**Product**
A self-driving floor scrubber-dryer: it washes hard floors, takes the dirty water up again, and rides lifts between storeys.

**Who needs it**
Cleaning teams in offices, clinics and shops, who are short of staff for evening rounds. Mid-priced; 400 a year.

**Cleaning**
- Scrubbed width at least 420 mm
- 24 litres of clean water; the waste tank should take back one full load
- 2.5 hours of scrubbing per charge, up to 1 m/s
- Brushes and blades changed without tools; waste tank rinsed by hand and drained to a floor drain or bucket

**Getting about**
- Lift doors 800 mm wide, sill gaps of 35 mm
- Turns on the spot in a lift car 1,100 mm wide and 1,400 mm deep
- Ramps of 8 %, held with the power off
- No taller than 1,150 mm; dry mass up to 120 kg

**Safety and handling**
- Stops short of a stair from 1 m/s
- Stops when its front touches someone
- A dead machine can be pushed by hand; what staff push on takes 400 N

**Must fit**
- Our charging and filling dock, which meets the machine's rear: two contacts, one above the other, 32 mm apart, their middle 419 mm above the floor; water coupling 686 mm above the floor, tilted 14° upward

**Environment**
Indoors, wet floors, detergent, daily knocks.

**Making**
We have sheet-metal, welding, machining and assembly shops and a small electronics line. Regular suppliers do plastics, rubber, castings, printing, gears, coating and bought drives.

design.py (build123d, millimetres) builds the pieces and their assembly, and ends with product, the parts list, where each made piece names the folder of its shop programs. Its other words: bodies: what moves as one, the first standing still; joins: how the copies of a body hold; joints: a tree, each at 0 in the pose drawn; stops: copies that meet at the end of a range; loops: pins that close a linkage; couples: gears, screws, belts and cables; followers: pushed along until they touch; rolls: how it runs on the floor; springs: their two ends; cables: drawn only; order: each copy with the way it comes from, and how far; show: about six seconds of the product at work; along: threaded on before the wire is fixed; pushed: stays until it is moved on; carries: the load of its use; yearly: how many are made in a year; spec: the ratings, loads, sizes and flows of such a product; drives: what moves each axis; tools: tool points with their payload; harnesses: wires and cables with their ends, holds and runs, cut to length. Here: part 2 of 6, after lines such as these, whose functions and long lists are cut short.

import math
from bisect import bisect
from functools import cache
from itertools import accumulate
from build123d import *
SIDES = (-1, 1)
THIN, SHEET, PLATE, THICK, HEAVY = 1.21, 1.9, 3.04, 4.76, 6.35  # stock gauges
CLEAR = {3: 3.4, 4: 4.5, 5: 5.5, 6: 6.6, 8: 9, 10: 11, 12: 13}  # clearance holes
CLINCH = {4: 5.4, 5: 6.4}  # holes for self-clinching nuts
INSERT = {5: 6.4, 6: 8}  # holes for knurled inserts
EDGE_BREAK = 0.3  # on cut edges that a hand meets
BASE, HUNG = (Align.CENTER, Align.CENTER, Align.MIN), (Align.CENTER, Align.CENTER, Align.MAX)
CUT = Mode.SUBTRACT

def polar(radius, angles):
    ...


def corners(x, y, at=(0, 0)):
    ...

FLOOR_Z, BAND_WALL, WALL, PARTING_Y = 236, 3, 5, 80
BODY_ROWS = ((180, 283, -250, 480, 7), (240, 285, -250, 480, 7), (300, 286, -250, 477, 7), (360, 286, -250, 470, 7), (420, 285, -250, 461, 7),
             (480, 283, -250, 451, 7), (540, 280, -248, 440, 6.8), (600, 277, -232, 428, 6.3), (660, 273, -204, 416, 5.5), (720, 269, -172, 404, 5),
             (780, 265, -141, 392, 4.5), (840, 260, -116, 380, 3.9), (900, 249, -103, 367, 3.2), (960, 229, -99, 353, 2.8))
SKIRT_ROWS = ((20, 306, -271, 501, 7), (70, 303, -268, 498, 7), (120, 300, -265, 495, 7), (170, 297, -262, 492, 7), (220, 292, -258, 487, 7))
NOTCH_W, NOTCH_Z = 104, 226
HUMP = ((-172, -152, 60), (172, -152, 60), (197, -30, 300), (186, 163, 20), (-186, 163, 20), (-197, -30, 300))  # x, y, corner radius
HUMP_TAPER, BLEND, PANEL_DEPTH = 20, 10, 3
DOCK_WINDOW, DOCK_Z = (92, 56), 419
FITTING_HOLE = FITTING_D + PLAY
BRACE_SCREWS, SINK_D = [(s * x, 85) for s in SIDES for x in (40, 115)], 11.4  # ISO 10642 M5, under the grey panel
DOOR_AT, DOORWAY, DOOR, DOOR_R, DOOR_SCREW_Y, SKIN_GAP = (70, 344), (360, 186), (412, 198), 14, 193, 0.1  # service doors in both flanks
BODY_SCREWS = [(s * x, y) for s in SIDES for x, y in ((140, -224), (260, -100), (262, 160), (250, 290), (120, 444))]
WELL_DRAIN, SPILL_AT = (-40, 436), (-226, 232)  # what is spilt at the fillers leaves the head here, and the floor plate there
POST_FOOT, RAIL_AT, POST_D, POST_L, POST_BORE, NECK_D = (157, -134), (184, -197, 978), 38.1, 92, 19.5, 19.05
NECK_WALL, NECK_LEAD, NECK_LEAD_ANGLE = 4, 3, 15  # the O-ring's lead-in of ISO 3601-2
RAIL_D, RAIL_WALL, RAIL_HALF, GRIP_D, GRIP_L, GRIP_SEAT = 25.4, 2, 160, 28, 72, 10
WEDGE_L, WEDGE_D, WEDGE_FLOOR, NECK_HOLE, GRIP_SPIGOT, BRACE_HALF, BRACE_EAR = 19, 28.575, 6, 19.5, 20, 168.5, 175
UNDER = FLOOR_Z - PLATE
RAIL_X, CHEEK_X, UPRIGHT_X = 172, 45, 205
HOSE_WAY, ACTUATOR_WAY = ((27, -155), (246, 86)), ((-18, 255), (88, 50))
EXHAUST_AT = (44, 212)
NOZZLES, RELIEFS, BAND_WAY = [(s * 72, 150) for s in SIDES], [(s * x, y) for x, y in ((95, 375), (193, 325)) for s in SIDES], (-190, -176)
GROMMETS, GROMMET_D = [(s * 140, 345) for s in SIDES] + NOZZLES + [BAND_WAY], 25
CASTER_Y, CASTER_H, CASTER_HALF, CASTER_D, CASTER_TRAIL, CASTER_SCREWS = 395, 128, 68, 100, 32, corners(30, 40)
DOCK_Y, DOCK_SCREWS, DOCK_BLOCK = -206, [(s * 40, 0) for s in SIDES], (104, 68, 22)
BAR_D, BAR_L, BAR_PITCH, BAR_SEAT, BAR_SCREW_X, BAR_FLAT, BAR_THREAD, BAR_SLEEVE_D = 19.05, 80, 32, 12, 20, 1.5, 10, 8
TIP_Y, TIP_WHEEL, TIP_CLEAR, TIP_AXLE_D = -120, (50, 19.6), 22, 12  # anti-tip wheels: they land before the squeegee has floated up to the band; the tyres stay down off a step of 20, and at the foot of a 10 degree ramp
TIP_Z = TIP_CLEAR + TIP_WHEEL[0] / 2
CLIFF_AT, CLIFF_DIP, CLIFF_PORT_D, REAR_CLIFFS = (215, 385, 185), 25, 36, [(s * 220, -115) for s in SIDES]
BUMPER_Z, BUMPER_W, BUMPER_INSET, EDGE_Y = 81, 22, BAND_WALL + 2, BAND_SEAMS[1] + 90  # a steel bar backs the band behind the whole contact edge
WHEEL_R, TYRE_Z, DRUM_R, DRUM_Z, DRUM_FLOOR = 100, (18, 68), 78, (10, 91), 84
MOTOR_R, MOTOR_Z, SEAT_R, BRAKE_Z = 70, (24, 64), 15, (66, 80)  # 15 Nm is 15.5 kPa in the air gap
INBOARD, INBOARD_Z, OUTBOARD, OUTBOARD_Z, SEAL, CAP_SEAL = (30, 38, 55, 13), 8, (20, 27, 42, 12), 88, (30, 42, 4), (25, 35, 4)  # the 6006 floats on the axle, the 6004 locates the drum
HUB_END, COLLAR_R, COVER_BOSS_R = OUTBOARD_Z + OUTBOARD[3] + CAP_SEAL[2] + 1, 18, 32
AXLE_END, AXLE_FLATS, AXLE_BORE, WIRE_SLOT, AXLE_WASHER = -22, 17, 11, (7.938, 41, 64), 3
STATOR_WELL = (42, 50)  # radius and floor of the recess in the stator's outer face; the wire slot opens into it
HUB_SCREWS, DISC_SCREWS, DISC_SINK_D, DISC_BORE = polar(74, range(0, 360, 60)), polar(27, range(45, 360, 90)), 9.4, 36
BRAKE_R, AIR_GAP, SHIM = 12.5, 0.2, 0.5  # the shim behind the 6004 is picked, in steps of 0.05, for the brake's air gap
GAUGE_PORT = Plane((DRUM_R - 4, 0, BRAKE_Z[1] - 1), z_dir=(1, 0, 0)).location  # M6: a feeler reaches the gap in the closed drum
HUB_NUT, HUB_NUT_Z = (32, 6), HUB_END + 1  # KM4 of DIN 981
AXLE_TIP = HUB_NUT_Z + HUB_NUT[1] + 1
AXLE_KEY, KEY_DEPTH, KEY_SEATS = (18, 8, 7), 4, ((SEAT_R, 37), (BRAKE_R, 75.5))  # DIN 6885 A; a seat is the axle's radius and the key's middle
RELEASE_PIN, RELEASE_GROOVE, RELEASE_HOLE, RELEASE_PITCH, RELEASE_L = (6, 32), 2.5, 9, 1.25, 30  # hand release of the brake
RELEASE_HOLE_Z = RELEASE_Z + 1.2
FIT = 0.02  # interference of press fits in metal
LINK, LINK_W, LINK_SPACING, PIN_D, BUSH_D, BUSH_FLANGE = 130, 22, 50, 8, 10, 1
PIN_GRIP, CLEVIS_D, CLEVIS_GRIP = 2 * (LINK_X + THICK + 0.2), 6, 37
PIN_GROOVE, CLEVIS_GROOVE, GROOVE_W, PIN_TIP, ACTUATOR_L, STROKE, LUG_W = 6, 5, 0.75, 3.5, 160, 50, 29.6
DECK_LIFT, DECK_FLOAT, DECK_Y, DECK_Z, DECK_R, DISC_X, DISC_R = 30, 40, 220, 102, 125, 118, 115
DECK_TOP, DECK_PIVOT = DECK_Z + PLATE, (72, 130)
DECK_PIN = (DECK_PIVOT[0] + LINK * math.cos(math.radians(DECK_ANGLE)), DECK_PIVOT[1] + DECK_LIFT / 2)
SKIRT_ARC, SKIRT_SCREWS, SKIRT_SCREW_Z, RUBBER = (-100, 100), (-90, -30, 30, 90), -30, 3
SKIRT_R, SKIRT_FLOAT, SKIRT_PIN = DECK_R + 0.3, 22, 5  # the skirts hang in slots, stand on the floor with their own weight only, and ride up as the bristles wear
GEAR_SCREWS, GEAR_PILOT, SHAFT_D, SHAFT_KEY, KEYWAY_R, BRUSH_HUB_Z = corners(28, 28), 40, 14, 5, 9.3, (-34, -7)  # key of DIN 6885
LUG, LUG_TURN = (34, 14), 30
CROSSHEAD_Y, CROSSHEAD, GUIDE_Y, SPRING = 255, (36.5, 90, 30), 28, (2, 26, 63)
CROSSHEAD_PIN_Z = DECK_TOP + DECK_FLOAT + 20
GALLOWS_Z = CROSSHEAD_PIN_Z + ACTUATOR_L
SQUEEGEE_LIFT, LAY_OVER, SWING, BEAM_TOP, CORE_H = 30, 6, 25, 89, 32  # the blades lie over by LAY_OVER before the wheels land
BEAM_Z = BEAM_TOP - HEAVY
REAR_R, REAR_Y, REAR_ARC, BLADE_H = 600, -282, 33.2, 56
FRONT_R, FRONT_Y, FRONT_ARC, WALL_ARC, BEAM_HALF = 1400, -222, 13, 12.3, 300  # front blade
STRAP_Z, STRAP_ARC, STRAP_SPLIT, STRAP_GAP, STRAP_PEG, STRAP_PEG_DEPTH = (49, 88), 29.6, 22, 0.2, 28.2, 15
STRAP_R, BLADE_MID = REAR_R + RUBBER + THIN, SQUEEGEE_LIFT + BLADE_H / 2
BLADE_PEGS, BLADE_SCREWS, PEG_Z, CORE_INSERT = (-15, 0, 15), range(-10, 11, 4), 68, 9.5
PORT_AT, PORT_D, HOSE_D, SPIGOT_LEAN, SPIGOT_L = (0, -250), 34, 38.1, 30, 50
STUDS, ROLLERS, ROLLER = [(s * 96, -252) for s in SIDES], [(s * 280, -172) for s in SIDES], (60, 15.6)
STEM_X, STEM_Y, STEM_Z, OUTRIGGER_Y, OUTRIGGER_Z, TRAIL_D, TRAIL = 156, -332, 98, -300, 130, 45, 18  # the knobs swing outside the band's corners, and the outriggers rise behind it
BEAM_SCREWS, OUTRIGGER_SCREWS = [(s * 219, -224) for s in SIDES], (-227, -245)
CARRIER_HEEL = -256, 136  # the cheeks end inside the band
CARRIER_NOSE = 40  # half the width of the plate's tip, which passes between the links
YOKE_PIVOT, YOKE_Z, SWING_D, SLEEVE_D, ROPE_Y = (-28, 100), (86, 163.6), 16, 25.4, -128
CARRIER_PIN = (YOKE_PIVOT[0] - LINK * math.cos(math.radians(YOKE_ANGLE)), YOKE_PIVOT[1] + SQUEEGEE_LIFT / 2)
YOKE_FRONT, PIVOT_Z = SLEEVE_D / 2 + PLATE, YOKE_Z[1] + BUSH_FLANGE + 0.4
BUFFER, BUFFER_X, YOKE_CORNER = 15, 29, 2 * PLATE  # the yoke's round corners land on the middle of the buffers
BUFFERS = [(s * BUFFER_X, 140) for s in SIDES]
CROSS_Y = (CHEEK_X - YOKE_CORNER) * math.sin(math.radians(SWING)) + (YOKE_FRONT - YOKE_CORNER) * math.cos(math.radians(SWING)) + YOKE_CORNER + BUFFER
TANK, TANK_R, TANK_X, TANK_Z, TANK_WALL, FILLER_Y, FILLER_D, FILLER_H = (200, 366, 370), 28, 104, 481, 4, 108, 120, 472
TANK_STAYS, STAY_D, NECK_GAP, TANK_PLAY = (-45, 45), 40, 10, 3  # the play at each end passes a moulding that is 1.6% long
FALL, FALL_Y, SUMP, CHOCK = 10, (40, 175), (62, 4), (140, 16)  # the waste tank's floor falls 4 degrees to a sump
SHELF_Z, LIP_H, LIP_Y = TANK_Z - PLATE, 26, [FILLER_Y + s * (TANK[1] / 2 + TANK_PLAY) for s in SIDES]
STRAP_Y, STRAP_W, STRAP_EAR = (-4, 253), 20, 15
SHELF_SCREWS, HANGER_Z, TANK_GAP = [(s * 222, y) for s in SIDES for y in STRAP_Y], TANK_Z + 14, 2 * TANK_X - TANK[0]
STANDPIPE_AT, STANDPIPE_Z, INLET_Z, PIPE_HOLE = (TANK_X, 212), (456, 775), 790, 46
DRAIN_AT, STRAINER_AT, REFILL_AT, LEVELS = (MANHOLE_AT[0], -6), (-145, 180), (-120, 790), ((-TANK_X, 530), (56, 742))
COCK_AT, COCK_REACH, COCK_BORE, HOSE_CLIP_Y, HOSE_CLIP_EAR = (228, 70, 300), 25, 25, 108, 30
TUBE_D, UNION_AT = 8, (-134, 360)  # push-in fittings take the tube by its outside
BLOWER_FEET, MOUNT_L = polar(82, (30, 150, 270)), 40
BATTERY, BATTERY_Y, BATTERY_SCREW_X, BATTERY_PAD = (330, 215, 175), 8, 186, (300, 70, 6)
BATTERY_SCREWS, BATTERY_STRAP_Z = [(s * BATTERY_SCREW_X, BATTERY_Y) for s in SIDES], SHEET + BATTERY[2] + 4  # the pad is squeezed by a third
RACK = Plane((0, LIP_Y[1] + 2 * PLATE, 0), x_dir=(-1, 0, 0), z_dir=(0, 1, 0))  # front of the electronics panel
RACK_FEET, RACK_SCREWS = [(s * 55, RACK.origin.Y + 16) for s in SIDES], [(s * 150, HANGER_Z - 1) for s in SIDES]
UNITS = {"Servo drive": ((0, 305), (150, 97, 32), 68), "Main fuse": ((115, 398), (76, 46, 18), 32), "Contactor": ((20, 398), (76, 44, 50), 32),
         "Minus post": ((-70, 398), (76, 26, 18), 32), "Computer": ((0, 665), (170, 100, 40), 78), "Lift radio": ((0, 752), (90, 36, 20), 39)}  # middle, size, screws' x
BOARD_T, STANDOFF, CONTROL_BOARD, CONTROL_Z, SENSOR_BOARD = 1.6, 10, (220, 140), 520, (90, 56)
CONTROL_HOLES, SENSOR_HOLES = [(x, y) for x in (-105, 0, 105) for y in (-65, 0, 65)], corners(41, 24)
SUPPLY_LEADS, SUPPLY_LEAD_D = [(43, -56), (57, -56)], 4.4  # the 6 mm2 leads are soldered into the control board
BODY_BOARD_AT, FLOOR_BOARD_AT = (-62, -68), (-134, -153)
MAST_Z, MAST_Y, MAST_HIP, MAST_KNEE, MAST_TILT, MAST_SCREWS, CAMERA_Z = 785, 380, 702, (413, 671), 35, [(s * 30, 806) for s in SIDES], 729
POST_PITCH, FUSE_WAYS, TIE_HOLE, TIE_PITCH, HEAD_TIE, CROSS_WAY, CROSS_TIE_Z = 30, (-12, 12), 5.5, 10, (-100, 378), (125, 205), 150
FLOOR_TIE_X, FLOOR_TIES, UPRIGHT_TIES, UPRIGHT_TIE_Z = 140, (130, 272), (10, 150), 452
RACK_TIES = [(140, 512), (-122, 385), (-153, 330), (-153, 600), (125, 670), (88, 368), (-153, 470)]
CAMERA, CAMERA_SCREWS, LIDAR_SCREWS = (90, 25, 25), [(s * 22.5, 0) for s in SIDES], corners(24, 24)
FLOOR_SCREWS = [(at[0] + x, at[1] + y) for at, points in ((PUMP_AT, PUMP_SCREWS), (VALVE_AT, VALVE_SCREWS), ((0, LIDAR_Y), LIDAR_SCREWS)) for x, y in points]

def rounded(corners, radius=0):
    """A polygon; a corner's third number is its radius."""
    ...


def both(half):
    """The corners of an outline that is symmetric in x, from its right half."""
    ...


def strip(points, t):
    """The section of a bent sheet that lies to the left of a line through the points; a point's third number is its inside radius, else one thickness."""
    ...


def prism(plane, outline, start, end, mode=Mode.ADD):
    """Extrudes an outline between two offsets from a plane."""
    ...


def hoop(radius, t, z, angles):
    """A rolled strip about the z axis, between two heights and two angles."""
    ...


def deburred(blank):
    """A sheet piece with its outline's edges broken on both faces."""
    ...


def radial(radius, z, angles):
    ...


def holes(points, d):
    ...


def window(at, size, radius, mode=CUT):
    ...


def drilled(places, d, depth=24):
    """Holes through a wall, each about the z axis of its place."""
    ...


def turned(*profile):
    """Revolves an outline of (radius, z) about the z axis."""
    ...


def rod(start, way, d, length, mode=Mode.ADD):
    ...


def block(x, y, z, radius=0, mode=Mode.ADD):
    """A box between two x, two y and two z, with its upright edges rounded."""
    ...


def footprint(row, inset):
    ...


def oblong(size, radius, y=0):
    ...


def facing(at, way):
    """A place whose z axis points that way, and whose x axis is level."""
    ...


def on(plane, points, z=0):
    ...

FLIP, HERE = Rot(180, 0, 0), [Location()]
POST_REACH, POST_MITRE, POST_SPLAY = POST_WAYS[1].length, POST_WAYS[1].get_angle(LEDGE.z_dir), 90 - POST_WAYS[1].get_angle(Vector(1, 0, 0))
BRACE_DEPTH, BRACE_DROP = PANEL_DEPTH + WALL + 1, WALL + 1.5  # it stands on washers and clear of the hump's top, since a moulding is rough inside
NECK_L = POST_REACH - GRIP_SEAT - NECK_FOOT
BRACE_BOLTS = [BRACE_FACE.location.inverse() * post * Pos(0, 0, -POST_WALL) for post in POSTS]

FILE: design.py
def brace_blank():
    """Lies under the posts and down the inside of the hump, so that the wall takes the handle's push as a couple."""
    taper, leg = math.radians(HUMP_TAPER), 58
    knee = HUMP[3][1] + BRACE_DEPTH * math.tan(taper) - BRACE_DROP / math.cos(taper)
    with BuildPart() as part:
        prism(Plane.YZ, strip([(knee + leg * math.sin(taper), -leg * math.cos(taper)), (knee, 0, 10), (BRACE_SCREWS[0][1] - 15, 0)], HEAVY), -BRACE_HALF, BRACE_HALF)
        prism(Plane(Pos(0, knee) * Rot(HUMP_TAPER - 90, 0, 0)), rounded(both([(BRACE_HALF, 16), (BRACE_EAR, 26, 5), (BRACE_EAR, leg, 8)])), -HEAVY, 0)
    return part.part


def make_handle_brace():
    with BuildPart() as part:
        add(brace_blank())
        drilled(on(Plane.XY, BRACE_SCREWS), CLEAR[5])
        drilled(BRACE_BOLTS, NECK_HOLE, 30)
    return part.part


def make_post_neck():
    """Runs from the grip through the post, the body's wall and the brace into its socket, so that the bolt clamps only metal. Either end leads into the O-ring."""
    r = NECK_D / 2
    bore, tip = r - NECK_WALL, r - NECK_LEAD * math.tan(math.radians(NECK_LEAD_ANGLE))
    with BuildPart() as part:
        turned((bore, 0), (tip, 0, 0.3), (r, NECK_LEAD, 2), (r, NECK_L - NECK_LEAD, 2), (tip, NECK_L, 0.3), (bore, NECK_L))
    return part.part


def make_handle_rail():
    with BuildPart() as part:
        with BuildSketch():
            Circle(RAIL_D / 2)
            holes([(0, 0)], RAIL_D - 2 * RAIL_WALL)
        extrude(amount=RAIL_HALF, both=True)
    return part.part


GRIP_BOLT = Plane(Pos(0, 0, RAIL_AT[0] - RAIL_HALF) * Rot(-90 - POST_SPLAY, 0, 0)).offset(GRIP_SEAT)  # the neck's seat


def grip_blank():
    spigot = RAIL_D / 2 - RAIL_WALL - 0.1
    with BuildPart() as part:
        turned((0, -GRIP_SPIGOT), (spigot - 1, -GRIP_SPIGOT), (spigot, 1 - GRIP_SPIGOT), (spigot, 0), (GRIP_D / 2 - 1, 0), (GRIP_D / 2, 1), (GRIP_D / 2, 36, 60), (8, GRIP_L, 4), (0, GRIP_L))
    return part.part


def make_grip():
    with BuildPart() as part:
        add(grip_blank())
        rod(GRIP_BOLT.origin, GRIP_BOLT.z_dir, 20, 12, CUT)
        rod(GRIP_BOLT.origin, -GRIP_BOLT.z_dir, 10, 30, CUT)
    return part.part


# ---------------------------------------------------------------- frame: one MIG weldment

def beside(points):
    """The two holes of each cable tie."""
    return [(x + s * TIE_PITCH / 2, y) for x, y in points for s in SIDES]


def make_floor_plate():
    with BuildPart() as part:
        with BuildSketch():
            add(footprint(BODY_ROWS[1], 10))
            window(*HOSE_WAY, 20)
            window(*ACTUATOR_WAY, 8)
            window((120, 215), (70, 90), 12)  # the blower's cooling air leaves here
            holes([EXHAUST_AT], HOSE_D + 1)
            holes(BODY_SCREWS, CLEAR[6])
            holes(GROMMETS + RELIEFS, GROMMET_D)
            holes([*REAR_CLIFFS, SPILL_AT], FITTING_HOLE)
            holes(beside([(s * FLOOR_TIE_X, y) for s in SIDES for y in FLOOR_TIES]), TIE_HOLE)
            holes(RACK_FEET + BATTERY_SCREWS, CLINCH[5])
            holes(FLOOR_SCREWS, CLINCH[4])
            with Locations(Pos(FLOOR_BOARD_AT) * Rot(0, 0, 90)):
                holes(SENSOR_HOLES, 4.2)
        extrude(amount=PLATE)
    return part.part


def side_rail_blank():
    """Its horn reaches down to the bumper bar."""
    with BuildPart() as part:
        with BuildSketch():
            add(rounded([(-195, UNDER), (-195, 208, 8), (TIP_Y - 14, 200, 20), (TIP_Y - 14, TIP_Z - 14, 12), (TIP_Y + 12, TIP_Z - 14, 12), (-66, 70, 30),
                         (52, 70, 25), (92, 205, 40), (342, 208, 20), (438, BUMPER_Z + THICK), (458, BUMPER_Z + THICK), (400, 200, 20), (400, UNDER)]))
            with BuildSketch(mode=CUT), Locations((0, WHEEL_R)):
                Circle(10.1)
                Rectangle(30, AXLE_FLATS + 0.2, mode=Mode.INTERSECT)
            holes([(-5, 175), (-85, 175), (-85, 108)], 56)
            holes([(TIP_Y, TIP_Z)], 10.2)
        extrude(amount=HEAVY)
    return part.part


def make_side_rail():
    return deburred(side_rail_blank())


def make_cross_member():
    with BuildPart() as part:
        with BuildSketch():
            add(rounded(both([(RAIL_X - HEAVY, 122), (RAIL_X - HEAVY, UNDER)])))
            holes(both([CROSS_WAY]), GROMMET_D)
            holes(beside(both([(CROSS_WAY[0], CROSS_TIE_Z)])), TIE_HOLE)
            holes(BUFFERS, CLEAR[4])
        extrude(amount=PLATE)
    return part.part


def pivots(at):
    return [at, (at[0], at[1] + LINK_SPACING)]


def cheek(outline, at):
    """A plate with the two reamed holes of a pair of links."""
    with BuildPart() as part:
        with BuildSketch():
            add(rounded(outline))
            holes(pivots(at), PIN_D)
        extrude(amount=THICK)
    return part.part


def make_link_hanger():
    return cheek([(CROSS_Y + PLATE, UNDER), (CROSS_Y + PLATE, 124), (DECK_PIVOT[0] + 14, 112, 12), (DECK_PIVOT[0] + 14, UNDER)], DECK_PIVOT)


def channel(half, z, length, points, d):
    """A U that hangs from the floor plate, with holes in its bottom."""
    with BuildPart() as part:
        prism(Plane.XZ, strip([(-half, UNDER - z), (-half, 0), (half, 0), (half, UNDER - z)], THICK), -length / 2, length / 2)
        drilled(on(Plane.XY, points), d)
    return part.part


def make_pivot_bracket():
    return channel(48, PIVOT_Z, 50, [(0, 0)], 12.2)


def make_caster_bracket():
    return channel(CASTER_HALF, CASTER_H, 104, CASTER_SCREWS, CLEAR[8])


def make_caster_gusset():
    """Leads the caster's load from its bracket into a side rail."""
    with BuildPart() as part:
        prism(Plane.XY, rounded([(CASTER_HALF, UNDER), (CASTER_HALF, CASTER_H + 14), (RAIL_X - HEAVY, 212), (RAIL_X - HEAVY, UNDER)]), 0, PLATE)
    return part.part


def make_bumper_bar():
    with BuildPart() as part:
        with BuildSketch():
            add(footprint(SKIRT_ROWS[1], BUMPER_INSET))
            add(footprint(SKIRT_ROWS[1], BUMPER_INSET + BUMPER_W), mode=CUT)
            split(bisect_by=Plane.ZX.offset(EDGE_Y))
        extrude(amount=THICK)
    return part.part


def make_cliff_bracket():
    """The sensor looks along z; the foot lies on the side rail's horn."""
    reach = CLIFF_AT[0] - RAIL_X
    with BuildPart() as part:
        prism(Plane.XZ, strip([(14, 0), (-reach, 0), (-reach, -18)], SHEET), -14, 14)
        drilled(on(Plane.XY, [(0, 0)]), FITTING_HOLE)
    return part.part


def make_tip_wheel():
    bore = TIP_AXLE_D / 2 + 0.1
    return revolved((bore, 0), (TIP_WHEEL[0] / 2, 0, 4), (TIP_WHEEL[0] / 2, TIP_WHEEL[1], 4), (bore, TIP_WHEEL[1]))


def make_tip_axle():
    return shoulder_screw(TIP_WHEEL[1] + 0.4, TIP_AXLE_D)


def make_gallows():
    with BuildPart() as part:
        with BuildSketch():
            add(rounded([(-62, FLOOR_Z - GALLOWS_Z), (-28, FLOOR_Z - GALLOWS_Z), (-24, -10, 3), (11, -10, 6), (11, 12, 8), (-50, 18, 15)]))
            holes([(0, 0)], CLEVIS_D)
        extrude(amount=PLATE)
    return part.part


def upright(side, back, windows, bores):
    """Stands from y = back forward; a window is two y and two z, and bores are (points, d) in its web."""
    with BuildPart() as part:
        section = [(side * UPRIGHT_X, FLOOR_Z), (side * UPRIGHT_X, SHELF_Z), (side * (SHELF_SCREWS[-1][0] + 11), SHELF_Z)]
        prism(Plane.XZ, strip(section[::-side], SHEET), -285, -back)
        front, rear = STRAP_Y[1] + STRAP_EAR, STRAP_Y[0] - 36
        prism(Plane.YZ, rounded([(back, 200), (285, 200), (285, 440, 10), (front, 468), (front, 500), (rear, 500), (rear, 468), (back, 462, 12)]), -300, 300, Mode.INTERSECT)
        for y, z in windows:
            prism(Plane.YZ, rounded([(y[0], z[0]), (y[1], z[0]), (y[1], z[1]), (y[0], z[1])], 10), -300, 300, CUT)
        drilled(on(Plane.XY, SHELF_SCREWS, SHELF_Z), CLINCH[5])
        for points, d in bores:
            drilled(on(Plane.YZ, points, side * UPRIGHT_X), d)
    return part.part


def make_left_upright():
    """The battery slides out through the first window and the door; a hand reaches its plug and the strainer through the second."""
    top, half = DOOR_AT[1] + DOORWAY[1] / 2, BATTERY[1] / 2 + 8
    windows = [((BATTERY_Y - half, BATTERY_Y + half), (200, top)), ((145, 255), (290, top))]
    return upright(-1, -160, windows, [([(y, z) for z, y in beside([(UPRIGHT_TIE_Z, y) for y in UPRIGHT_TIES])], TIE_HOLE), ([UNION_AT], FITTING_HOLE)])


def make_right_upright():
    """A hand passes behind it to the suction hose's cuff; the first window passes the drain hose, and gives on the battery strap's screw."""
    return upright(1, -62, [((-10, 85), (200, 465)), ((135, 240), (275, 420))], [([(HOSE_CLIP_Y, COCK_AT[2] + HOSE_CLIP_EAR)], CLEAR[4])])


def make_battery_tray():
    half = BATTERY[1] / 2 + 2 * SHEET
    with BuildPart() as part:
        prism(Plane.YZ, strip([(-half, 22), (-half, 0), (half, 0), (half, 22)], SHEET), -BATTERY[0] / 2, BATTERY[0] / 2)
        prism(Plane.XY, oblong((250, 150), 20), 0, SHEET, CUT)
    return part.part


def make_dock_bracket():
    """Its web faces the rear; y is the height over the contacts."""
    foot, half = FLOOR_Z - DOCK_Z, NOTCH_W / 2 - 3
    with BuildPart() as part:
        prism(Plane.XZ, strip([(-half, 20), (-half, -PLATE), (half, -PLATE), (half, 20)], PLATE), 42, -foot)
        block((-half + 7, half - 7), (-43, 0), (-PLATE, 0))
        block((-half, half), (-34, 36), (-PLATE, 0), 4)
        prism(Plane.XY, oblong((62, 56), 5), -PLATE, 0, CUT)
        drilled(on(Plane.XY, DOCK_SCREWS), CLEAR[5])
    return part.part


def make_dock_block():
    with BuildPart() as part:
        Box(*DOCK_BLOCK, align=BASE)
        with Locations((0, 0, BAR_SEAT)), GridLocations(0, BAR_PITCH, 1, 2):
            Box(DOCK_BLOCK[0], BAR_D + 0.15, 20, align=BASE, mode=CUT)
        drilled(on(Plane.XY, corners(BAR_SCREW_X, BAR_PITCH / 2)), BAR_SLEEVE_D + 0.1, 60)
        drilled(on(Plane.XY, DOCK_SCREWS), 5, 60)
    return part.part


def make_dock_bar():
    back = BAR_FLAT - BAR_D / 2
    with BuildPart() as part:
        Cylinder(BAR_D / 2, BAR_L, rotation=(0, 90, 0))
        split(bisect_by=Plane.XY.offset(back))
        drilled(on(Plane.XY, [(s * BAR_SCREW_X, 0) for s in SIDES], back), 5, 2 * BAR_THREAD)
    return part.part


def make_bar_sleeve():
    """Carries the current and the screw's force from the cable's lug to the bar, so that no plastic lies in the joint."""
    return ring(5.3, BAR_SLEEVE_D, 0, BAR_SEAT)


def hat(half, height, screw_x, width, t, radius):
    """A strap over a box, with a screw in each foot."""
    with BuildPart() as part:
        prism(Plane.XZ, strip([(-screw_x - 10, 0), (-half, 0), (-half, height, radius), (half, height, radius), (half, 0), (screw_x + 10, 0)], t), -width / 2, width / 2)
        drilled(on(Plane.XY, [(s * screw_x, 0) for s in SIDES]), CLEAR[5])
    return part.part


def make_battery_strap():
    return hat(BATTERY[0] / 2 + 2, BATTERY_STRAP_Z, BATTERY_SCREW_X, 76, SHEET, SHEET)


def make_battery_pad():
    with BuildPart() as part:
        prism(Plane.XY, oblong(BATTERY_PAD[:2], 5), 0, BATTERY_PAD[2])
    return part.part


def make_tank_strap():
    """Webbing, which its cam buckle draws tight over tanks of any height."""
    with BuildPart() as part:
        add(hat(TANK_X + TANK[0] / 2, TANK[2], SHELF_SCREWS[-1][0], STRAP_W, THIN, TANK_R))
        block((-110, -70), (-STRAP_W / 2 - 3, STRAP_W / 2 + 3), (TANK[2], TANK[2] + 12), 3)
    return part.part


def make_shelf():
    rear, front, ear = LIP_Y[0] - PLATE, LIP_Y[1] + PLATE, SHELF_SCREWS[-1][0] + 11
    with BuildPart() as part:
        prism(Plane.YZ, strip([(rear, LIP_H + PLATE), (rear, 0), (front, 0), (front, LIP_H + PLATE)], PLATE), -200, 200)
        block((-ear, ear), (STRAP_Y[0] - 28, STRAP_Y[1] + STRAP_EAR), (0, PLATE), 6)
        for points, d in (([STANDPIPE_AT], 60), ([STRAINER_AT], 46), ([DRAIN_AT], SUMP[0] + 2 * SUMP[1] + 2 * TANK_PLAY), ([(STANDPIPE_AT[0] + x, STANDPIPE_AT[1] + y) for x, y in BLOWER_FEET], 5), (SHELF_SCREWS, CLEAR[5])):
            drilled(on(Plane.XY, points), d)
        drilled([Pos(0, 0, -SHELF_Z) * p for p in on(RACK, RACK_SCREWS)], CLINCH[5])
        drilled([Pos(0, 0, -SHELF_Z) * RISER_CLIP], CLEAR[4])
    return part.part


def make_actuator_ear():
    with BuildPart() as part:
        with BuildSketch():
            add(rounded([(-11, -10, 6), (LIP_Y[0] - PLATE - ROPE_Y, -10), (LIP_Y[0] - PLATE - ROPE_Y, 12), (-11, 12, 8)]))
            holes([(0, 0)], CLEAR[6])
        extrude(amount=PLATE)
    return part.part


UNIT_SCREWS = [(x + s * reach, z) for (x, z), _, reach in UNITS.values() for s in SIDES]
RACK_WAYS = [(s * 135, 440) for s in SIDES] + [(125, 350)]


def make_electronics_panel():
    with BuildPart() as part:
        prism(Plane.YZ, strip([(FLOOR_Z, 26), (FLOOR_Z, -PLATE), (820, -PLATE)], PLATE), -165, 165)
        prism(Plane.XY, rounded(both([(165, 200), (165, 720, 20), (60, 820, 10)])), -10, 40, Mode.INTERSECT)
        for points, d in ((UNIT_SCREWS, CLINCH[4]), (MAST_SCREWS, CLINCH[5]), (RACK_SCREWS, CLEAR[5]), ([(x, CONTROL_Z + y) for x, y in CONTROL_HOLES], 4.2), (RACK_WAYS, GROMMET_D), (beside(RACK_TIES), TIE_HOLE)):
            drilled(on(Plane.XY, points), d, 10)
        drilled([RACK.location.inverse() * p for p in on(Plane.XY, RACK_FEET, FLOOR_Z)], CLEAR[5])
    return part.part


MAST_KNEE_PLANE = Plane(Pos(0, *MAST_KNEE) * Rot(0, 0, 180) * Rot(90 + MAST_TILT, 0, 0))
FRONT_CAMERAS = [facing((0, MAST_Y, CAMERA_Z), (0, 1, 0)), *on(MAST_KNEE_PLANE, [(0, -20)])]  # the lower one sees from 6 to 64 degrees down


def make_camera_mast():
    tip = MAST_KNEE_PLANE.from_local_coords((0, -38))
    with BuildPart() as part:
        prism(Plane.YZ, strip([(tip.Y, tip.Z), MAST_KNEE, (MAST_Y, MAST_HIP), (MAST_Y, MAST_Z), (RACK.origin.Y + SHEET, MAST_Z), (RACK.origin.Y + SHEET, 818)], SHEET), -40, 40)
        drilled([p for camera in FRONT_CAMERAS for p in on(Plane(camera), CAMERA_SCREWS)], CLEAR[3], 10)
        drilled(on(RACK, MAST_SCREWS), CLEAR[5])
    return part.part


def board(size, points):
    with BuildPart() as part:
        with BuildSketch():
            Rectangle(*size)
            holes(points, 3.2)
        extrude(amount=BOARD_T)
    return part.part


def make_control_board():
    with BuildPart() as part:
        add(board(CONTROL_BOARD, CONTROL_HOLES))
        drilled(on(Plane.XY, SUPPLY_LEADS), SUPPLY_LEAD_D)
    return part.part


def make_sensor_board():
    return board(SENSOR_BOARD, SENSOR_HOLES)


# ---------------------------------------------------------------- hub drives

def revolved(*profile):
    with BuildPart() as part:
        turned(*profile)
    return part.part


def ring(bore, outside, z0, z1):
    return revolved((bore / 2, z0), (outside / 2, z0), (outside / 2, z1), (bore / 2, z1))


AXLE_KEYS = [Pos(0, KEY_DEPTH - radius, z) for radius, z in KEY_SEATS]


def axle_blank():
    """The load stands still on the inner rings, so both are a sliding fit."""
    near, far, seat, step = (INBOARD[0] - FIT) / 2, (OUTBOARD[0] - FIT) / 2, SEAT_R - FIT, BRAKE_R - FIT
    collar, shoulder = MOTOR_Z[0] - 2, OUTBOARD_Z - SHIM
    return revolved((AXLE_BORE / 2, AXLE_END), (9, AXLE_END), (10, AXLE_END + 1), (10, 0), (near - 0.5, 0), (near, 1), (near, collar), (COLLAR_R, collar), (COLLAR_R, MOTOR_Z[0]),
                    (seat, MOTOR_Z[0]), (seat, BRAKE_Z[0] - 0.6), (seat - 0.3, BRAKE_Z[0]), (step, BRAKE_Z[0]), (step, shoulder - 0.6), (step - 0.3, shoulder), (far, shoulder),
                    (far, AXLE_TIP - 0.7), (far - 0.7, AXLE_TIP), (0, AXLE_TIP), (0, WIRE_SLOT[2] + 0.3 * AXLE_BORE), (AXLE_BORE / 2, WIRE_SLOT[2]))


def make_axle():
    with BuildPart() as part:
        add(axle_blank())
        for s in SIDES:
            block((s * AXLE_FLATS / 2, s * 20), (-15, 15), (AXLE_END, 0), mode=CUT)  # the flats end at the shoulder, which bears all round
        with BuildSketch(Plane.ZX), Locations(((WIRE_SLOT[1] + WIRE_SLOT[2]) / 2, 0)):
            SlotOverall(WIRE_SLOT[2] - WIRE_SLOT[1], WIRE_SLOT[0])
        extrude(amount=20, mode=CUT)
        for place in AXLE_KEYS:
            add(place * make_axle_key(), mode=CUT)
        rod((-20, 0, RELEASE_HOLE_Z), (1, 0, 0), RELEASE_HOLE, 40, CUT)
        rod((0, 0, RELEASE_HOLE_Z), (0, 0, 1), 8, 40, CUT)
    return part.part


def make_axle_key():
    """One holds the stator against its torque, and one the brake."""
    with BuildPart() as part:
        with BuildSketch(Plane.XZ):
            SlotOverall(*AXLE_KEY[:2], rotation=90)
        extrude(amount=AXLE_KEY[2])
    return part.part


def keyway(radius):
    half = AXLE_KEY[1] / 2 + 0.01
    block((-half, half), (KEY_DEPTH - radius - AXLE_KEY[2] - 0.3, 0), (0, DRUM_FLOOR), mode=CUT)


def drum_blank():
    """The tyre's shoulder lies inboard, so that a worn tyre is changed with the hub on the machine."""
    seat, end, lip = (OUTBOARD[2] - FIT) / 2, OUTBOARD_Z + OUTBOARD[3], DRUM_R + 3
    return revolved((MOTOR_R + 0.5, DRUM_Z[0]), (lip - EDGE_BREAK, DRUM_Z[0]), (lip, DRUM_Z[0] + EDGE_BREAK), (lip, TYRE_Z[0] - EDGE_BREAK), (lip - EDGE_BREAK, TYRE_Z[0]),
                    (DRUM_R, TYRE_Z[0]), (DRUM_R, TYRE_Z[1]), (DRUM_R - 4, TYRE_Z[1] + 8), (DRUM_R - 4, DRUM_Z[1], 2),
                    (COVER_BOSS_R, DRUM_Z[1], 2), (COVER_BOSS_R, HUB_END, 2), (CAP_SEAL[1] / 2, HUB_END), (CAP_SEAL[1] / 2, end), (seat, end), (seat, DRUM_FLOOR + 1), (seat + 0.5, DRUM_FLOOR),
                    (MOTOR_R - 1, DRUM_FLOOR, 2), (MOTOR_R - 1, MOTOR_Z[1]), (MOTOR_R, MOTOR_Z[1]), (MOTOR_R, DRUM_Z[0] + 0.5))


def make_hub_drum():
    with BuildPart() as part:
        add(drum_blank())
        drilled(on(Plane.XY, HUB_SCREWS, DRUM_Z[0]), 4, 24)
        drilled(on(Plane.XY, DISC_SCREWS, DRUM_FLOOR), 4, 20)
        drilled([GAUGE_PORT], 6, 12)
    return part.part


def hub_cover_blank():
    face, seat, end, spigot = INBOARD_Z - SEAL[2], (INBOARD[2] - FIT) / 2, INBOARD_Z + INBOARD[3], MOTOR_R - 0.03
    return revolved((SEAL[1] / 2, face), (DRUM_R - EDGE_BREAK, face), (DRUM_R, face + EDGE_BREAK), (DRUM_R, DRUM_Z[0]),
                    (spigot, DRUM_Z[0]), (spigot, DRUM_Z[0] + 2.5), (spigot - 0.5, DRUM_Z[0] + 3), (COVER_BOSS_R, DRUM_Z[0] + 3),
                    (COVER_BOSS_R, end - 0.5), (COVER_BOSS_R - 0.5, end), (seat + 0.5, end), (seat, end - 0.5), (seat, INBOARD_Z), (SEAL[1] / 2, INBOARD_Z))


def make_hub_cover():
    with BuildPart() as part:
        add(hub_cover_blank())
        drilled(on(Plane.XY, HUB_SCREWS), CLEAR[4])
    return part.part


def make_tyre():
    return revolved((DRUM_R, TYRE_Z[0]), (WHEEL_R, TYRE_Z[0], 9), (WHEEL_R, TYRE_Z[1], 9), (DRUM_R, TYRE_Z[1]))


def eased(bore, outside, z0, z1):
    """A ring whose four edges are broken."""
    a, b, c = bore / 2, outside / 2, 0.3
    return revolved((a, z0 + c), (a + c, z0), (b - c, z0), (b, z0 + c), (b, z1 - c), (b - c, z1), (a + c, z1), (a, z1 - c))


def make_stator():
    """Comes with its leads; once it is seated they are fed through the wire slot beside it and out of the axle."""
    radius, floor = STATOR_WELL
    with BuildPart() as part:
        add(eased(2 * SEAT_R, 124, *MOTOR_Z))
        rod((0, 0, floor), (0, 0, 1), 2 * radius, MOTOR_Z[1] - floor, CUT)
        block((-8, 8), (radius - 8, radius + 1), (floor, floor + 10))  # lead outlet
        with PolarLocations(56, 27):
            Box(14, 2.5, MOTOR_Z[1], align=BASE, mode=CUT)
        block((-8, 8), (COVER_BOSS_R + 5, COVER_BOSS_R + 14), (16, MOTOR_Z[0]))  # encoder head
        keyway(SEAT_R)
    return part.part


def make_rotor():
    return eased(125, 2 * MOTOR_R - 0.04, *MOTOR_Z)


def make_encoder_ring():
    return eased(2 * COVER_BOSS_R + 0.04, 2 * COVER_BOSS_R + 8, 15, 20)


def make_hub_seal():
    return eased(SEAL[0] + 0.04, SEAL[1], INBOARD_Z - SEAL[2], INBOARD_Z - 0.2)  # its sprung lip grips the axle


def make_cap_seal():
    return eased(CAP_SEAL[0] + 0.04, CAP_SEAL[1], HUB_END - CAP_SEAL[2], HUB_END)

def make_brake():
    """Drawn with current on; its outer face is the armature, which the springs otherwise push out against the disc.
    A microswitch in it is closed only while the armature is out. The drive will not start unless it is, so a release knob that is left in keeps the robot standing."""
    with BuildPart() as part:
        add(eased(2 * BRAKE_R, 120, *BRAKE_Z))
        keyway(BRAKE_R)
        prism(Plane.XY, oblong((RELEASE_PIN[1] + 0.4, RELEASE_PIN[0] + 0.2), 0), BRAKE_Z[1] - RELEASE_GROOVE, BRAKE_Z[1], CUT)
    return part.part


def make_release_pin():
    return dowel(*RELEASE_PIN)


def make_release_knob():
    """One turn in, its tip pushes the cross pin and the armature back, and the wheel rolls free without current. z = 0 is the tip."""
    with BuildPart() as part:
        add(Pos(0, 0, RELEASE_L) * star(40, 12, 0))
        turned((0, 0), (3.2, 0), (4, 0.8), (4, RELEASE_L), (0, RELEASE_L))
    return part.part


def make_axle_washer():
    return ring(21.4, 30.7, 0, AXLE_WASHER)


def brake_disc_blank():
    """Its spigot centres it in the bearing's seat, and clamps the outer ring."""
    face, back, spigot = BRAKE_Z[1] + AIR_GAP, DRUM_FLOOR - 0.1, OUTBOARD[2] / 2 - 0.03
    return revolved((DISC_BORE / 2, face), (59, face), (59, back), (spigot, back), (spigot, OUTBOARD_Z - 0.4), (spigot - 0.4, OUTBOARD_Z), (DISC_BORE / 2, OUTBOARD_Z))


def make_brake_disc():
    with BuildPart() as part:
        add(brake_disc_blank())
        with Locations(*[p * FLIP for p in on(Plane.XY, DISC_SCREWS, BRAKE_Z[1] + AIR_GAP)]):
            CounterSinkHole(CLEAR[4] / 2, DISC_SINK_D / 2, 10, 90)
    return part.part


def make_hub_shim():
    return ring(OUTBOARD[0], OUTBOARD[1] - 1, OUTBOARD_Z - SHIM, OUTBOARD_Z)


def make_seal_sleeve():
    """Passes the nut's force to the inner ring; the cap seal runs on it."""
    bore, r, foot = OUTBOARD[0] / 2, CAP_SEAL[0] / 2, OUTBOARD_Z + OUTBOARD[3]
    return revolved((bore, foot), (r, foot), (r, HUB_NUT_Z - 0.8), (r - 0.4, HUB_NUT_Z), (bore, HUB_NUT_Z))


def make_hub_nut():
    with BuildPart() as part:
        add(eased(OUTBOARD[0], HUB_NUT[0], 0, HUB_NUT[1]))
        with PolarLocations(HUB_NUT[0] / 2, 4):
            Box(4, 4, 20, mode=CUT)
    return part.part


def make_gauge_plug():
    with BuildPart() as part:
        add(FLIP * dowel(6, 5))
        socket(3, 0, 2)
    return part.part


def bearing(sizes):
    """Inner and outer ring."""
    return eased(sizes[0], sizes[1], 0, sizes[3]), eased(sizes[1] + 0.1, sizes[2], 0, sizes[3])


def make_inboard_inner_ring():
    return bearing(INBOARD)[0]


def make_inboard_outer_ring():
    return bearing(INBOARD)[1]


def make_outboard_inner_ring():
    return bearing(OUTBOARD)[0]


def make_outboard_outer_ring():
    return bearing(OUTBOARD)[1]


def make_caster_plate():
    with BuildPart() as part:
        block((-42, 42), (-52, 52), (-4, 0), 10)
        Cylinder(32, 11, align=HUNG)
        Cylinder(6, 21, align=HUNG)
        rod((0, 0, -23), (0, 0, 1), 20, 2.9)
        drilled(on(Plane.XY, CASTER_SCREWS), CLEAR[8])
    return part.part


def caster_fork(top, head, crown, height, wheel, width, trail, kingpin):
    """The swivelling part of a caster, with its axle; z = 0 is the mounting face."""
    axle = wheel / 2 - height
    with BuildPart() as part:
        add(ring(kingpin + 0.1, head, top - crown, top - 0.05))
        for x in (-width / 2 - 3, width / 2 + 0.5):
            prism(Plane.YZ, rounded([(0.3 * head, top - 2), (-0.42 * head, top - 2), (-trail - 0.14 * wheel, axle - 0.12 * wheel, 4), (-trail + 0.1 * wheel, axle - 0.12 * wheel, 4)]), x, x + 2.5)
        rod((-width / 2 - 4, -trail, axle), (1, 0, 0), wheel / 10, width + 8)
    return part.part


def caster_wheel(d, width):
    half = [(d / 20 + 0.05, width / 2 + 0.3), (d / 7, width / 2 + 0.3), (d / 6, width / 4), (0.33 * d, width / 4), (0.36 * d, width / 2), (d / 2, width / 2, width / 4)]
    return revolved(*half, *[(c[0], -c[1], *c[2:]) for c in reversed(half)])


def make_caster_fork():
    return caster_fork(-11, 68, 9, CASTER_H, CASTER_D, 32, CASTER_TRAIL, 12)


def make_caster_wheel():
    return caster_wheel(CASTER_D, 32)


# ---------------------------------------------------------------- links and actuators

def make_link():
    with BuildPart() as part:
        with BuildSketch():
            with Locations((LINK / 2, 0)):
                SlotCenterToCenter(LINK, LINK_W)
            holes([(0, 0), (LINK, 0)], BUSH_D)
        extrude(amount=THICK)
    return part.part


def bush(bore, length, flange):
    """A flanged polymer bush; the flange lies under z = 0."""
    r = bore / 2 + 0.02
    return revolved((r, -BUSH_FLANGE), (flange / 2, -BUSH_FLANGE), (flange / 2, 0), (bore / 2 + 1 + FIT, 0), (bore / 2 + 1 + FIT, length - 0.5), (bore / 2 + 0.7, length), (r, length))


def make_link_bush():
    return bush(PIN_D, 4.5, 15)


def make_swing_bush():
    return bush(SWING_D, 11, 24)


def pin_end(d, z, groove):
    """The outline of a pin's end, with the groove for a clip of DIN 6799."""
    r = d / 2 - 0.03
    return [(r, z), (groove / 2, z), (groove / 2, z + GROOVE_W), (r, z + GROOVE_W), (r, z + PIN_TIP - 1), (r - 0.6, z + PIN_TIP), (0, z + PIN_TIP)]


def make_link_pin():
    end = pin_end(PIN_D, PIN_GRIP / 2, PIN_GROOVE)
    return revolved(*[(r, -z) for r, z in reversed(end)], *end)


def make_clevis_pin():
    end = pin_end(CLEVIS_D, CLEVIS_GRIP, CLEVIS_GROOVE)
    return revolved((0, -2.5), (4.5, -2.5), (4.5, 0), (end[0][0], 0), *end)


def make_rope_fork():
    """Swaged onto the lift rope; its pin is at the origin."""
    with BuildPart() as part:
        prism(Plane.YZ, rounded([(-7, -15), (7, -15), (7, 7, 6), (-7, 7, 6)]), -CROSSHEAD[0] / 2, CROSSHEAD[0] / 2)
        block((-10.3, 10.3), (-8, 8), (-9.1, 8), mode=CUT)
        turned((1.5, -36), (3.5, -36), (3.5, -15), (1.5, -15))
        rod((-20, 0, 0), (1, 0, 0), CLEVIS_D + 0.1, 40, CUT)
    return part.part


def make_rope_stop():
    return ring(3, 10, -10, 0)


def make_actuator_case():
    """Hangs from the eye at its origin."""
    with BuildPart() as part:
        prism(Plane.YZ, rounded([(-10, -13), (10, -13), (10, 10, 9), (-10, 10, 9)]), -LUG_W / 2, LUG_W / 2)
        block((-55, 20), (-20, 20), (-45, -12), 12)
        rod((-36, 0, -45), (0, 0, -1), 36, 70)
        rod((0, 0, -45), (0, 0, -1), 32, 95)
        rod((0, 0, -65), (0, 0, -1), 20.1, 80, CUT)
        rod((-20, 0, 0), (1, 0, 0), CLEVIS_D + 0.1, 40, CUT)
    return part.part


def make_actuator_rod():
    with BuildPart() as part:
        rod((0, 0, -70), (0, 0, -1), 20, ACTUATOR_L - 61)
        rod((-20, 0, -ACTUATOR_L), (1, 0, 0), CLEVIS_D + 0.1, 40, CUT)
    return part.part


# ---------------------------------------------------------------- brush deck: a TIG weldment

GUIDES = [(0, CROSSHEAD_Y + s * GUIDE_Y) for s in SIDES]


def deck_plate_blank():
    with BuildPart() as part:
        with BuildSketch() as plan:
            Rectangle(2 * DISC_X, 160)
            with GridLocations(2 * DISC_X, 0, 2, 1):
                Circle(DECK_R)
            fillet(plan.vertices().filter_by_position(Axis.X, -DISC_X, DISC_X), 10)
            with GridLocations(2 * DISC_X, 0, 2, 1):
                holes([(0, 0)], GEAR_PILOT + 0.4)
                holes(GEAR_SCREWS, CLEAR[6])
            with Locations((0, -DECK_Y)):
                holes(NOZZLES, 6)
                holes(GUIDES, 6)
        extrude(amount=PLATE)
    return part.part


def make_deck_plate():
    return deburred(deck_plate_blank())


def make_deck_cheek():
    y, top = DECK_PIN[0], DECK_PIN[1] + LINK_SPACING + 13
    return cheek([(y - 34, DECK_TOP), (y + 30, DECK_TOP), (y + 12, top, 10), (y - 12, top, 10)], DECK_PIN)


def skirt_hoop(radius, t, foot):
    with BuildPart() as part:
        hoop(radius, t, (foot, SKIRT_SCREW_Z + 9), SKIRT_ARC)
        for place in radial(radius, SKIRT_SCREW_Z - SKIRT_FLOAT / 2, SKIRT_SCREWS):
            prism(Plane(place), oblong((SKIRT_PIN + 0.5, SKIRT_FLOAT + SKIRT_PIN), 2.4), -2, t + 2, CUT)
    return part.part


def make_deck_rim():
    with BuildPart() as part:
        hoop(DECK_R - PLATE, PLATE, (SKIRT_SCREW_Z - 8, 0), SKIRT_ARC)
        drilled(radial(DECK_R, SKIRT_SCREW_Z, SKIRT_SCREWS), 4)
    return part.part


def make_skirt():
    return skirt_hoop(SKIRT_R, RUBBER, DECK_LIFT - DECK_Z)


def skirt_strip_blank():
    return skirt_hoop(SKIRT_R + RUBBER, THIN, SKIRT_SCREW_Z - SKIRT_FLOAT - 7)


def make_skirt_strip():
    return deburred(skirt_strip_blank())


def make_skirt_screw():
    return shoulder_screw(5, SKIRT_PIN)


def make_gearmotor():
    with BuildPart() as part:
        block((-38, 38), (-38, 38), (0, 66), 8)
        rod((0, 36, 36), (0, 1, 0), 54, 14)
        rod((0, 48, 36), (0, 1, 0), 68, 112)
        Cylinder(GEAR_PILOT / 2, 3, align=HUNG)
        block((-12, 12), (-12, 10), (66, 86), 3)  # lead outlet
        Cylinder(10.05, 60, mode=CUT)
        drilled(on(Plane.XY, GEAR_SCREWS), 6)
    return part.part


def make_gearmotor_shaft():
    with BuildPart() as part:
        turned((3, BRUSH_HUB_Z[0] + 1), (SHAFT_D / 2 - 0.5, BRUSH_HUB_Z[0] + 1), (SHAFT_D / 2 - 0.01, BRUSH_HUB_Z[0] + 1.5), (SHAFT_D / 2 - 0.01, BRUSH_HUB_Z[1]), (10, BRUSH_HUB_Z[1]), (10, 29.9), (0, 29.9), (0, -17), (3, -17))
        block((5, 9), (-SHAFT_KEY / 2, SHAFT_KEY / 2), (-31, -9))
    return part.part


def brush_hub_blank():
    r, (z0, z1) = SHAFT_D / 2, BRUSH_HUB_Z
    return revolved((r, z0), (18.5, z0), (18.5, z1 - 1), (17.5, z1), (r + 0.5, z1), (r, z1 - 0.5))


def make_brush_hub():
    with BuildPart() as part:
        add(brush_hub_blank())
        block((0, KEYWAY_R), (-SHAFT_KEY / 2, SHAFT_KEY / 2), BRUSH_HUB_Z, mode=CUT)
    return part.part


def lugs(play, turns=(0,)):
    with BuildSketch() as sketch:
        Circle(23 + play)
        for turn in turns:
            with PolarLocations(LUG[0] / 2, 3, turn):
                RectangleRounded(LUG[0] + 2 * play, LUG[1] + 2 * play, 2)
    return sketch.sketch


def make_drive_plate():
    with BuildPart() as part:
        with BuildSketch():
            add(lugs(0))
            holes([(0, 0)], CLEAR[6])
        extrude(amount=PLATE)
    return part.part


def make_brush():  # its retaining spring is left out
    """z = 0 is the underside of the drive plate; the bayonet locks either way round."""
    tips = DECK_LIFT - (DECK_TOP + BRUSH_HUB_Z[0] - PLATE)
    with BuildPart() as part:
        turned((12, -12), (DISC_R - 3, -12), (DISC_R - 3, 8, 4), (94, 8), (90, 2), (78, 2), (74, 8), (12, 8))
        for radius, count in ((DISC_R - 11, 26), (66, 16)):
            with Locations((0, 0, tips)), PolarLocations(radius, count):
                Cone(11, 7, -12 - tips, align=BASE)
        drilled(on(Plane.XY, polar(84, range(0, 360, 60))), 9, 30)
        prism(Plane.XY, lugs(0.3), -0.05, 10, CUT)
        with BuildSketch(Plane.XY.offset(-0.05)):
            Circle(LUG[0] + 1)
            with PolarLocations(0, 3):
                add(rounded([(0, 0), *polar(60, (-LUG_TURN - 8, LUG_TURN + 8))]), mode=Mode.INTERSECT)
            add(lugs(0.1, (-LUG_TURN, LUG_TURN)))
        extrude(amount=PLATE + 0.1, mode=CUT)
    return part.part


def make_crosshead():
    with BuildPart() as part:
        Box(*CROSSHEAD, align=BASE)
        Cylinder(11, 100, mode=CUT)
        with GridLocations(0, 2 * GUIDE_Y, 1, 2):
            Cylinder(4.15, 100, mode=CUT)
            Cylinder(SPRING[1] / 2 + 0.5, SPRING[2] - DECK_FLOAT, align=BASE, mode=CUT)
        rod((-20, 0, CROSSHEAD_PIN_Z - DECK_TOP - DECK_FLOAT), (1, 0, 0), CLEVIS_D, 40, CUT)
    return part.part


def make_deck_spring():
    return ring(SPRING[1] - 2 * SPRING[0], SPRING[1], 0, SPRING[2])


def make_guide_screw():
    return shoulder_screw(DECK_FLOAT + CROSSHEAD[2])


def make_nozzle():
    return revolved((1.5, -5), (3, -5), (3, 0), (6, 0), (6, 16), (4, 18), (1.5, 18))


# ---------------------------------------------------------------- squeegee

def make_yoke():
    with BuildPart() as part:
        prism(Plane.XY, strip([(CHEEK_X, YOKE_PIVOT[0] - 13), (CHEEK_X, YOKE_FRONT), (-CHEEK_X, YOKE_FRONT), (-CHEEK_X, YOKE_PIVOT[0] - 13)], PLATE), *YOKE_Z)
        drilled(on(Plane.YZ, pivots(YOKE_PIVOT)), PIN_D, 100)
    return part.part


def make_yoke_sleeve():
    r, (z0, z1) = SWING_D / 2 + 1, YOKE_Z
    return revolved((r, z0), (SLEEVE_D / 2, z0), (SLEEVE_D / 2, z1), (r, z1))


def make_swing_pin():
    return shoulder_screw(PIVOT_Z - YOKE_Z[0] + BUSH_FLANGE, SWING_D)


def make_swing_buffer():
    return revolved((0, -10), (2, -10), (2, 0), (BUFFER / 2, 0), (BUFFER / 2, BUFFER), (0, BUFFER))


def make_carrier_plate():
    with BuildPart() as part:
        with BuildSketch():
            add(rounded(both([(51, -279), (122, -268), (122, -232), (51, -205, 20), (51, CARRIER_PIN[0]), (CARRIER_NOSE, ROPE_Y + 10)]), 6))
            holes([PORT_AT], PORT_D)
            holes([(0, ROPE_Y)], 3.5)
            with Locations(*STUDS), Locations((0, -15)):
                SlotCenterToCenter(30, CLEAR[8], rotation=90, mode=CUT)
        extrude(amount=PLATE)
    return part.part


def make_carrier_cheek():
    y, foot, top = CARRIER_PIN[0], BEAM_TOP + PLATE, CARRIER_PIN[1] + LINK_SPACING + 13
    return cheek([(CARRIER_HEEL[0], foot), (y + 16, foot), (y + 14, top, 12), (y - 12, top, 12), (y - 45, CARRIER_HEEL[1], 20), (*CARRIER_HEEL, 14)], CARRIER_PIN)


def make_spigot():
    with BuildPart() as part:
        add(ring(HOSE_D - 3, HOSE_D, -15, SPIGOT_L))
        split(bisect_by=Plane(Rot(SPIGOT_LEAN, 0, 0)))
    return part.part


REAR_ARC_AT = Pos(0, REAR_Y + REAR_R) * Rot(0, 0, -90)  # angles count from the middle of the blade toward +x
FRONT_ARC_AT = Pos(0, FRONT_Y + FRONT_R) * Rot(0, 0, -90)
CORE_SCREWS = BEAM_SCREWS + [(s * STEM_X, y) for s in SIDES for y in OUTRIGGER_SCREWS]
CORE_PEGS = [REAR_ARC_AT * p for p in radial(REAR_R, BLADE_MID, BLADE_PEGS)]
CORE_INSERTS = [FRONT_ARC_AT * p * FLIP for p in radial(FRONT_R, PEG_Z, BLADE_SCREWS)]
STRAP_PEGS = [REAR_ARC_AT * p for p in radial(REAR_R, BLADE_MID, (-STRAP_PEG, STRAP_PEG))]


def crescent(ahead):
    """The plan between the two blades, widened toward the front."""
    rear, front = REAR_Y + REAR_R - math.sqrt(REAR_R ** 2 - BEAM_HALF ** 2), FRONT_Y + FRONT_R - math.sqrt((FRONT_R - ahead) ** 2 - BEAM_HALF ** 2)
    with BuildSketch() as sketch:
        with BuildLine():
            ThreePointArc((-BEAM_HALF, rear), (0, REAR_Y), (BEAM_HALF, rear))
            ThreePointArc((-BEAM_HALF, front), (0, FRONT_Y + ahead), (BEAM_HALF, front))
            for s in SIDES:
                Line((s * BEAM_HALF, rear), (s * BEAM_HALF, front))
        make_face()
    return sketch.sketch


def squeegee_beam_blank():
    with BuildPart() as part:
        with BuildSketch():
            add(crescent(12))
            for x, y in ROLLERS:
                window((x, y - 8), (32, 44), 13, Mode.ADD)
            holes([PORT_AT], PORT_D)
            holes(STUDS, 8)
            holes(ROLLERS, 6)
            holes(CORE_SCREWS, CLEAR[5])
        extrude(amount=HEAVY)
    return part.part


def make_squeegee_beam():
    return deburred(squeegee_beam_blank())


def beam_wall_blank():
    """Thumb screws clamp it onto the front blade, which is changed without tools and with the inner plate in place."""
    with BuildPart() as part:
        hoop(FRONT_R - RUBBER - PLATE, PLATE, (BEAM_Z - CORE_H, BEAM_Z - 0.5), (-WALL_ARC, WALL_ARC))
        drilled(radial(FRONT_R, PEG_Z, BLADE_SCREWS), CLEAR[6])
    return part.part


def make_beam_wall():
    return deburred(beam_wall_blank())


def make_inner_plate():
    with BuildPart() as part:
        with BuildSketch(Plane.XY.offset(BEAM_Z - CORE_H)):
            add(crescent(0))
            holes([PORT_AT], PORT_D)
            holes(STUDS, 15)
        extrude(amount=CORE_H)
        drilled(on(Plane.XY, CORE_SCREWS, BEAM_Z), 5, 44)
        drilled(CORE_PEGS, 4.9, 18)
        drilled(CORE_INSERTS, INSERT[5], 2 * (CORE_INSERT + 3))
        drilled(STRAP_PEGS, 5.9, 2 * STRAP_PEG_DEPTH)
    return part.part


def make_rear_blade():
    with BuildPart() as part:
        hoop(REAR_R, RUBBER, (SQUEEGEE_LIFT, SQUEEGEE_LIFT + BLADE_H), (-REAR_ARC, REAR_ARC))
        drilled(radial(REAR_R, BLADE_MID, BLADE_PEGS), 5.3)  # on its middle line, under the strap: all four edges can be used
        drilled(radial(REAR_R, BLADE_MID, (-STRAP_PEG, STRAP_PEG)), 6.3)
    return part.part


def make_front_blade():
    with BuildPart() as part:
        hoop(FRONT_R - RUBBER, RUBBER, (SQUEEGEE_LIFT, BEAM_Z - 0.5), (-FRONT_ARC, FRONT_ARC))
        drilled(radial(FRONT_R, PEG_Z, BLADE_SCREWS), CLEAR[5])
        for place in radial(FRONT_R, SQUEEGEE_LIFT, (-10, -6, -2, 2, 6, 10)):  # water passes these notches
            prism(Plane(place), rounded(both([(5, -1), (1.5, 11)])), -6, 2, CUT)
    return part.part


def long_strap_blank():
    with BuildPart() as part:
        hoop(REAR_R + RUBBER, THIN, STRAP_Z, (-STRAP_ARC, STRAP_SPLIT - STRAP_GAP))
        drilled(radial(REAR_R, BLADE_MID, [-STRAP_PEG]), 6.3)
        for place in radial(REAR_R, PEG_Z, (-27.1, -26, -24.9)):
            prism(Plane(place), oblong((4, 26), 1.5), 0, 8, CUT)
    return part.part


def make_long_strap():
    """It is handled at each change of the blade, so its slots are broken on the outside as well."""
    with BuildPart() as part:
        add(deburred(long_strap_blank()))
        chamfer([edge for slot in part.faces().sort_by(SortBy.AREA)[-1].inner_wires() for edge in slot.edges()], EDGE_BREAK)
    return part.part
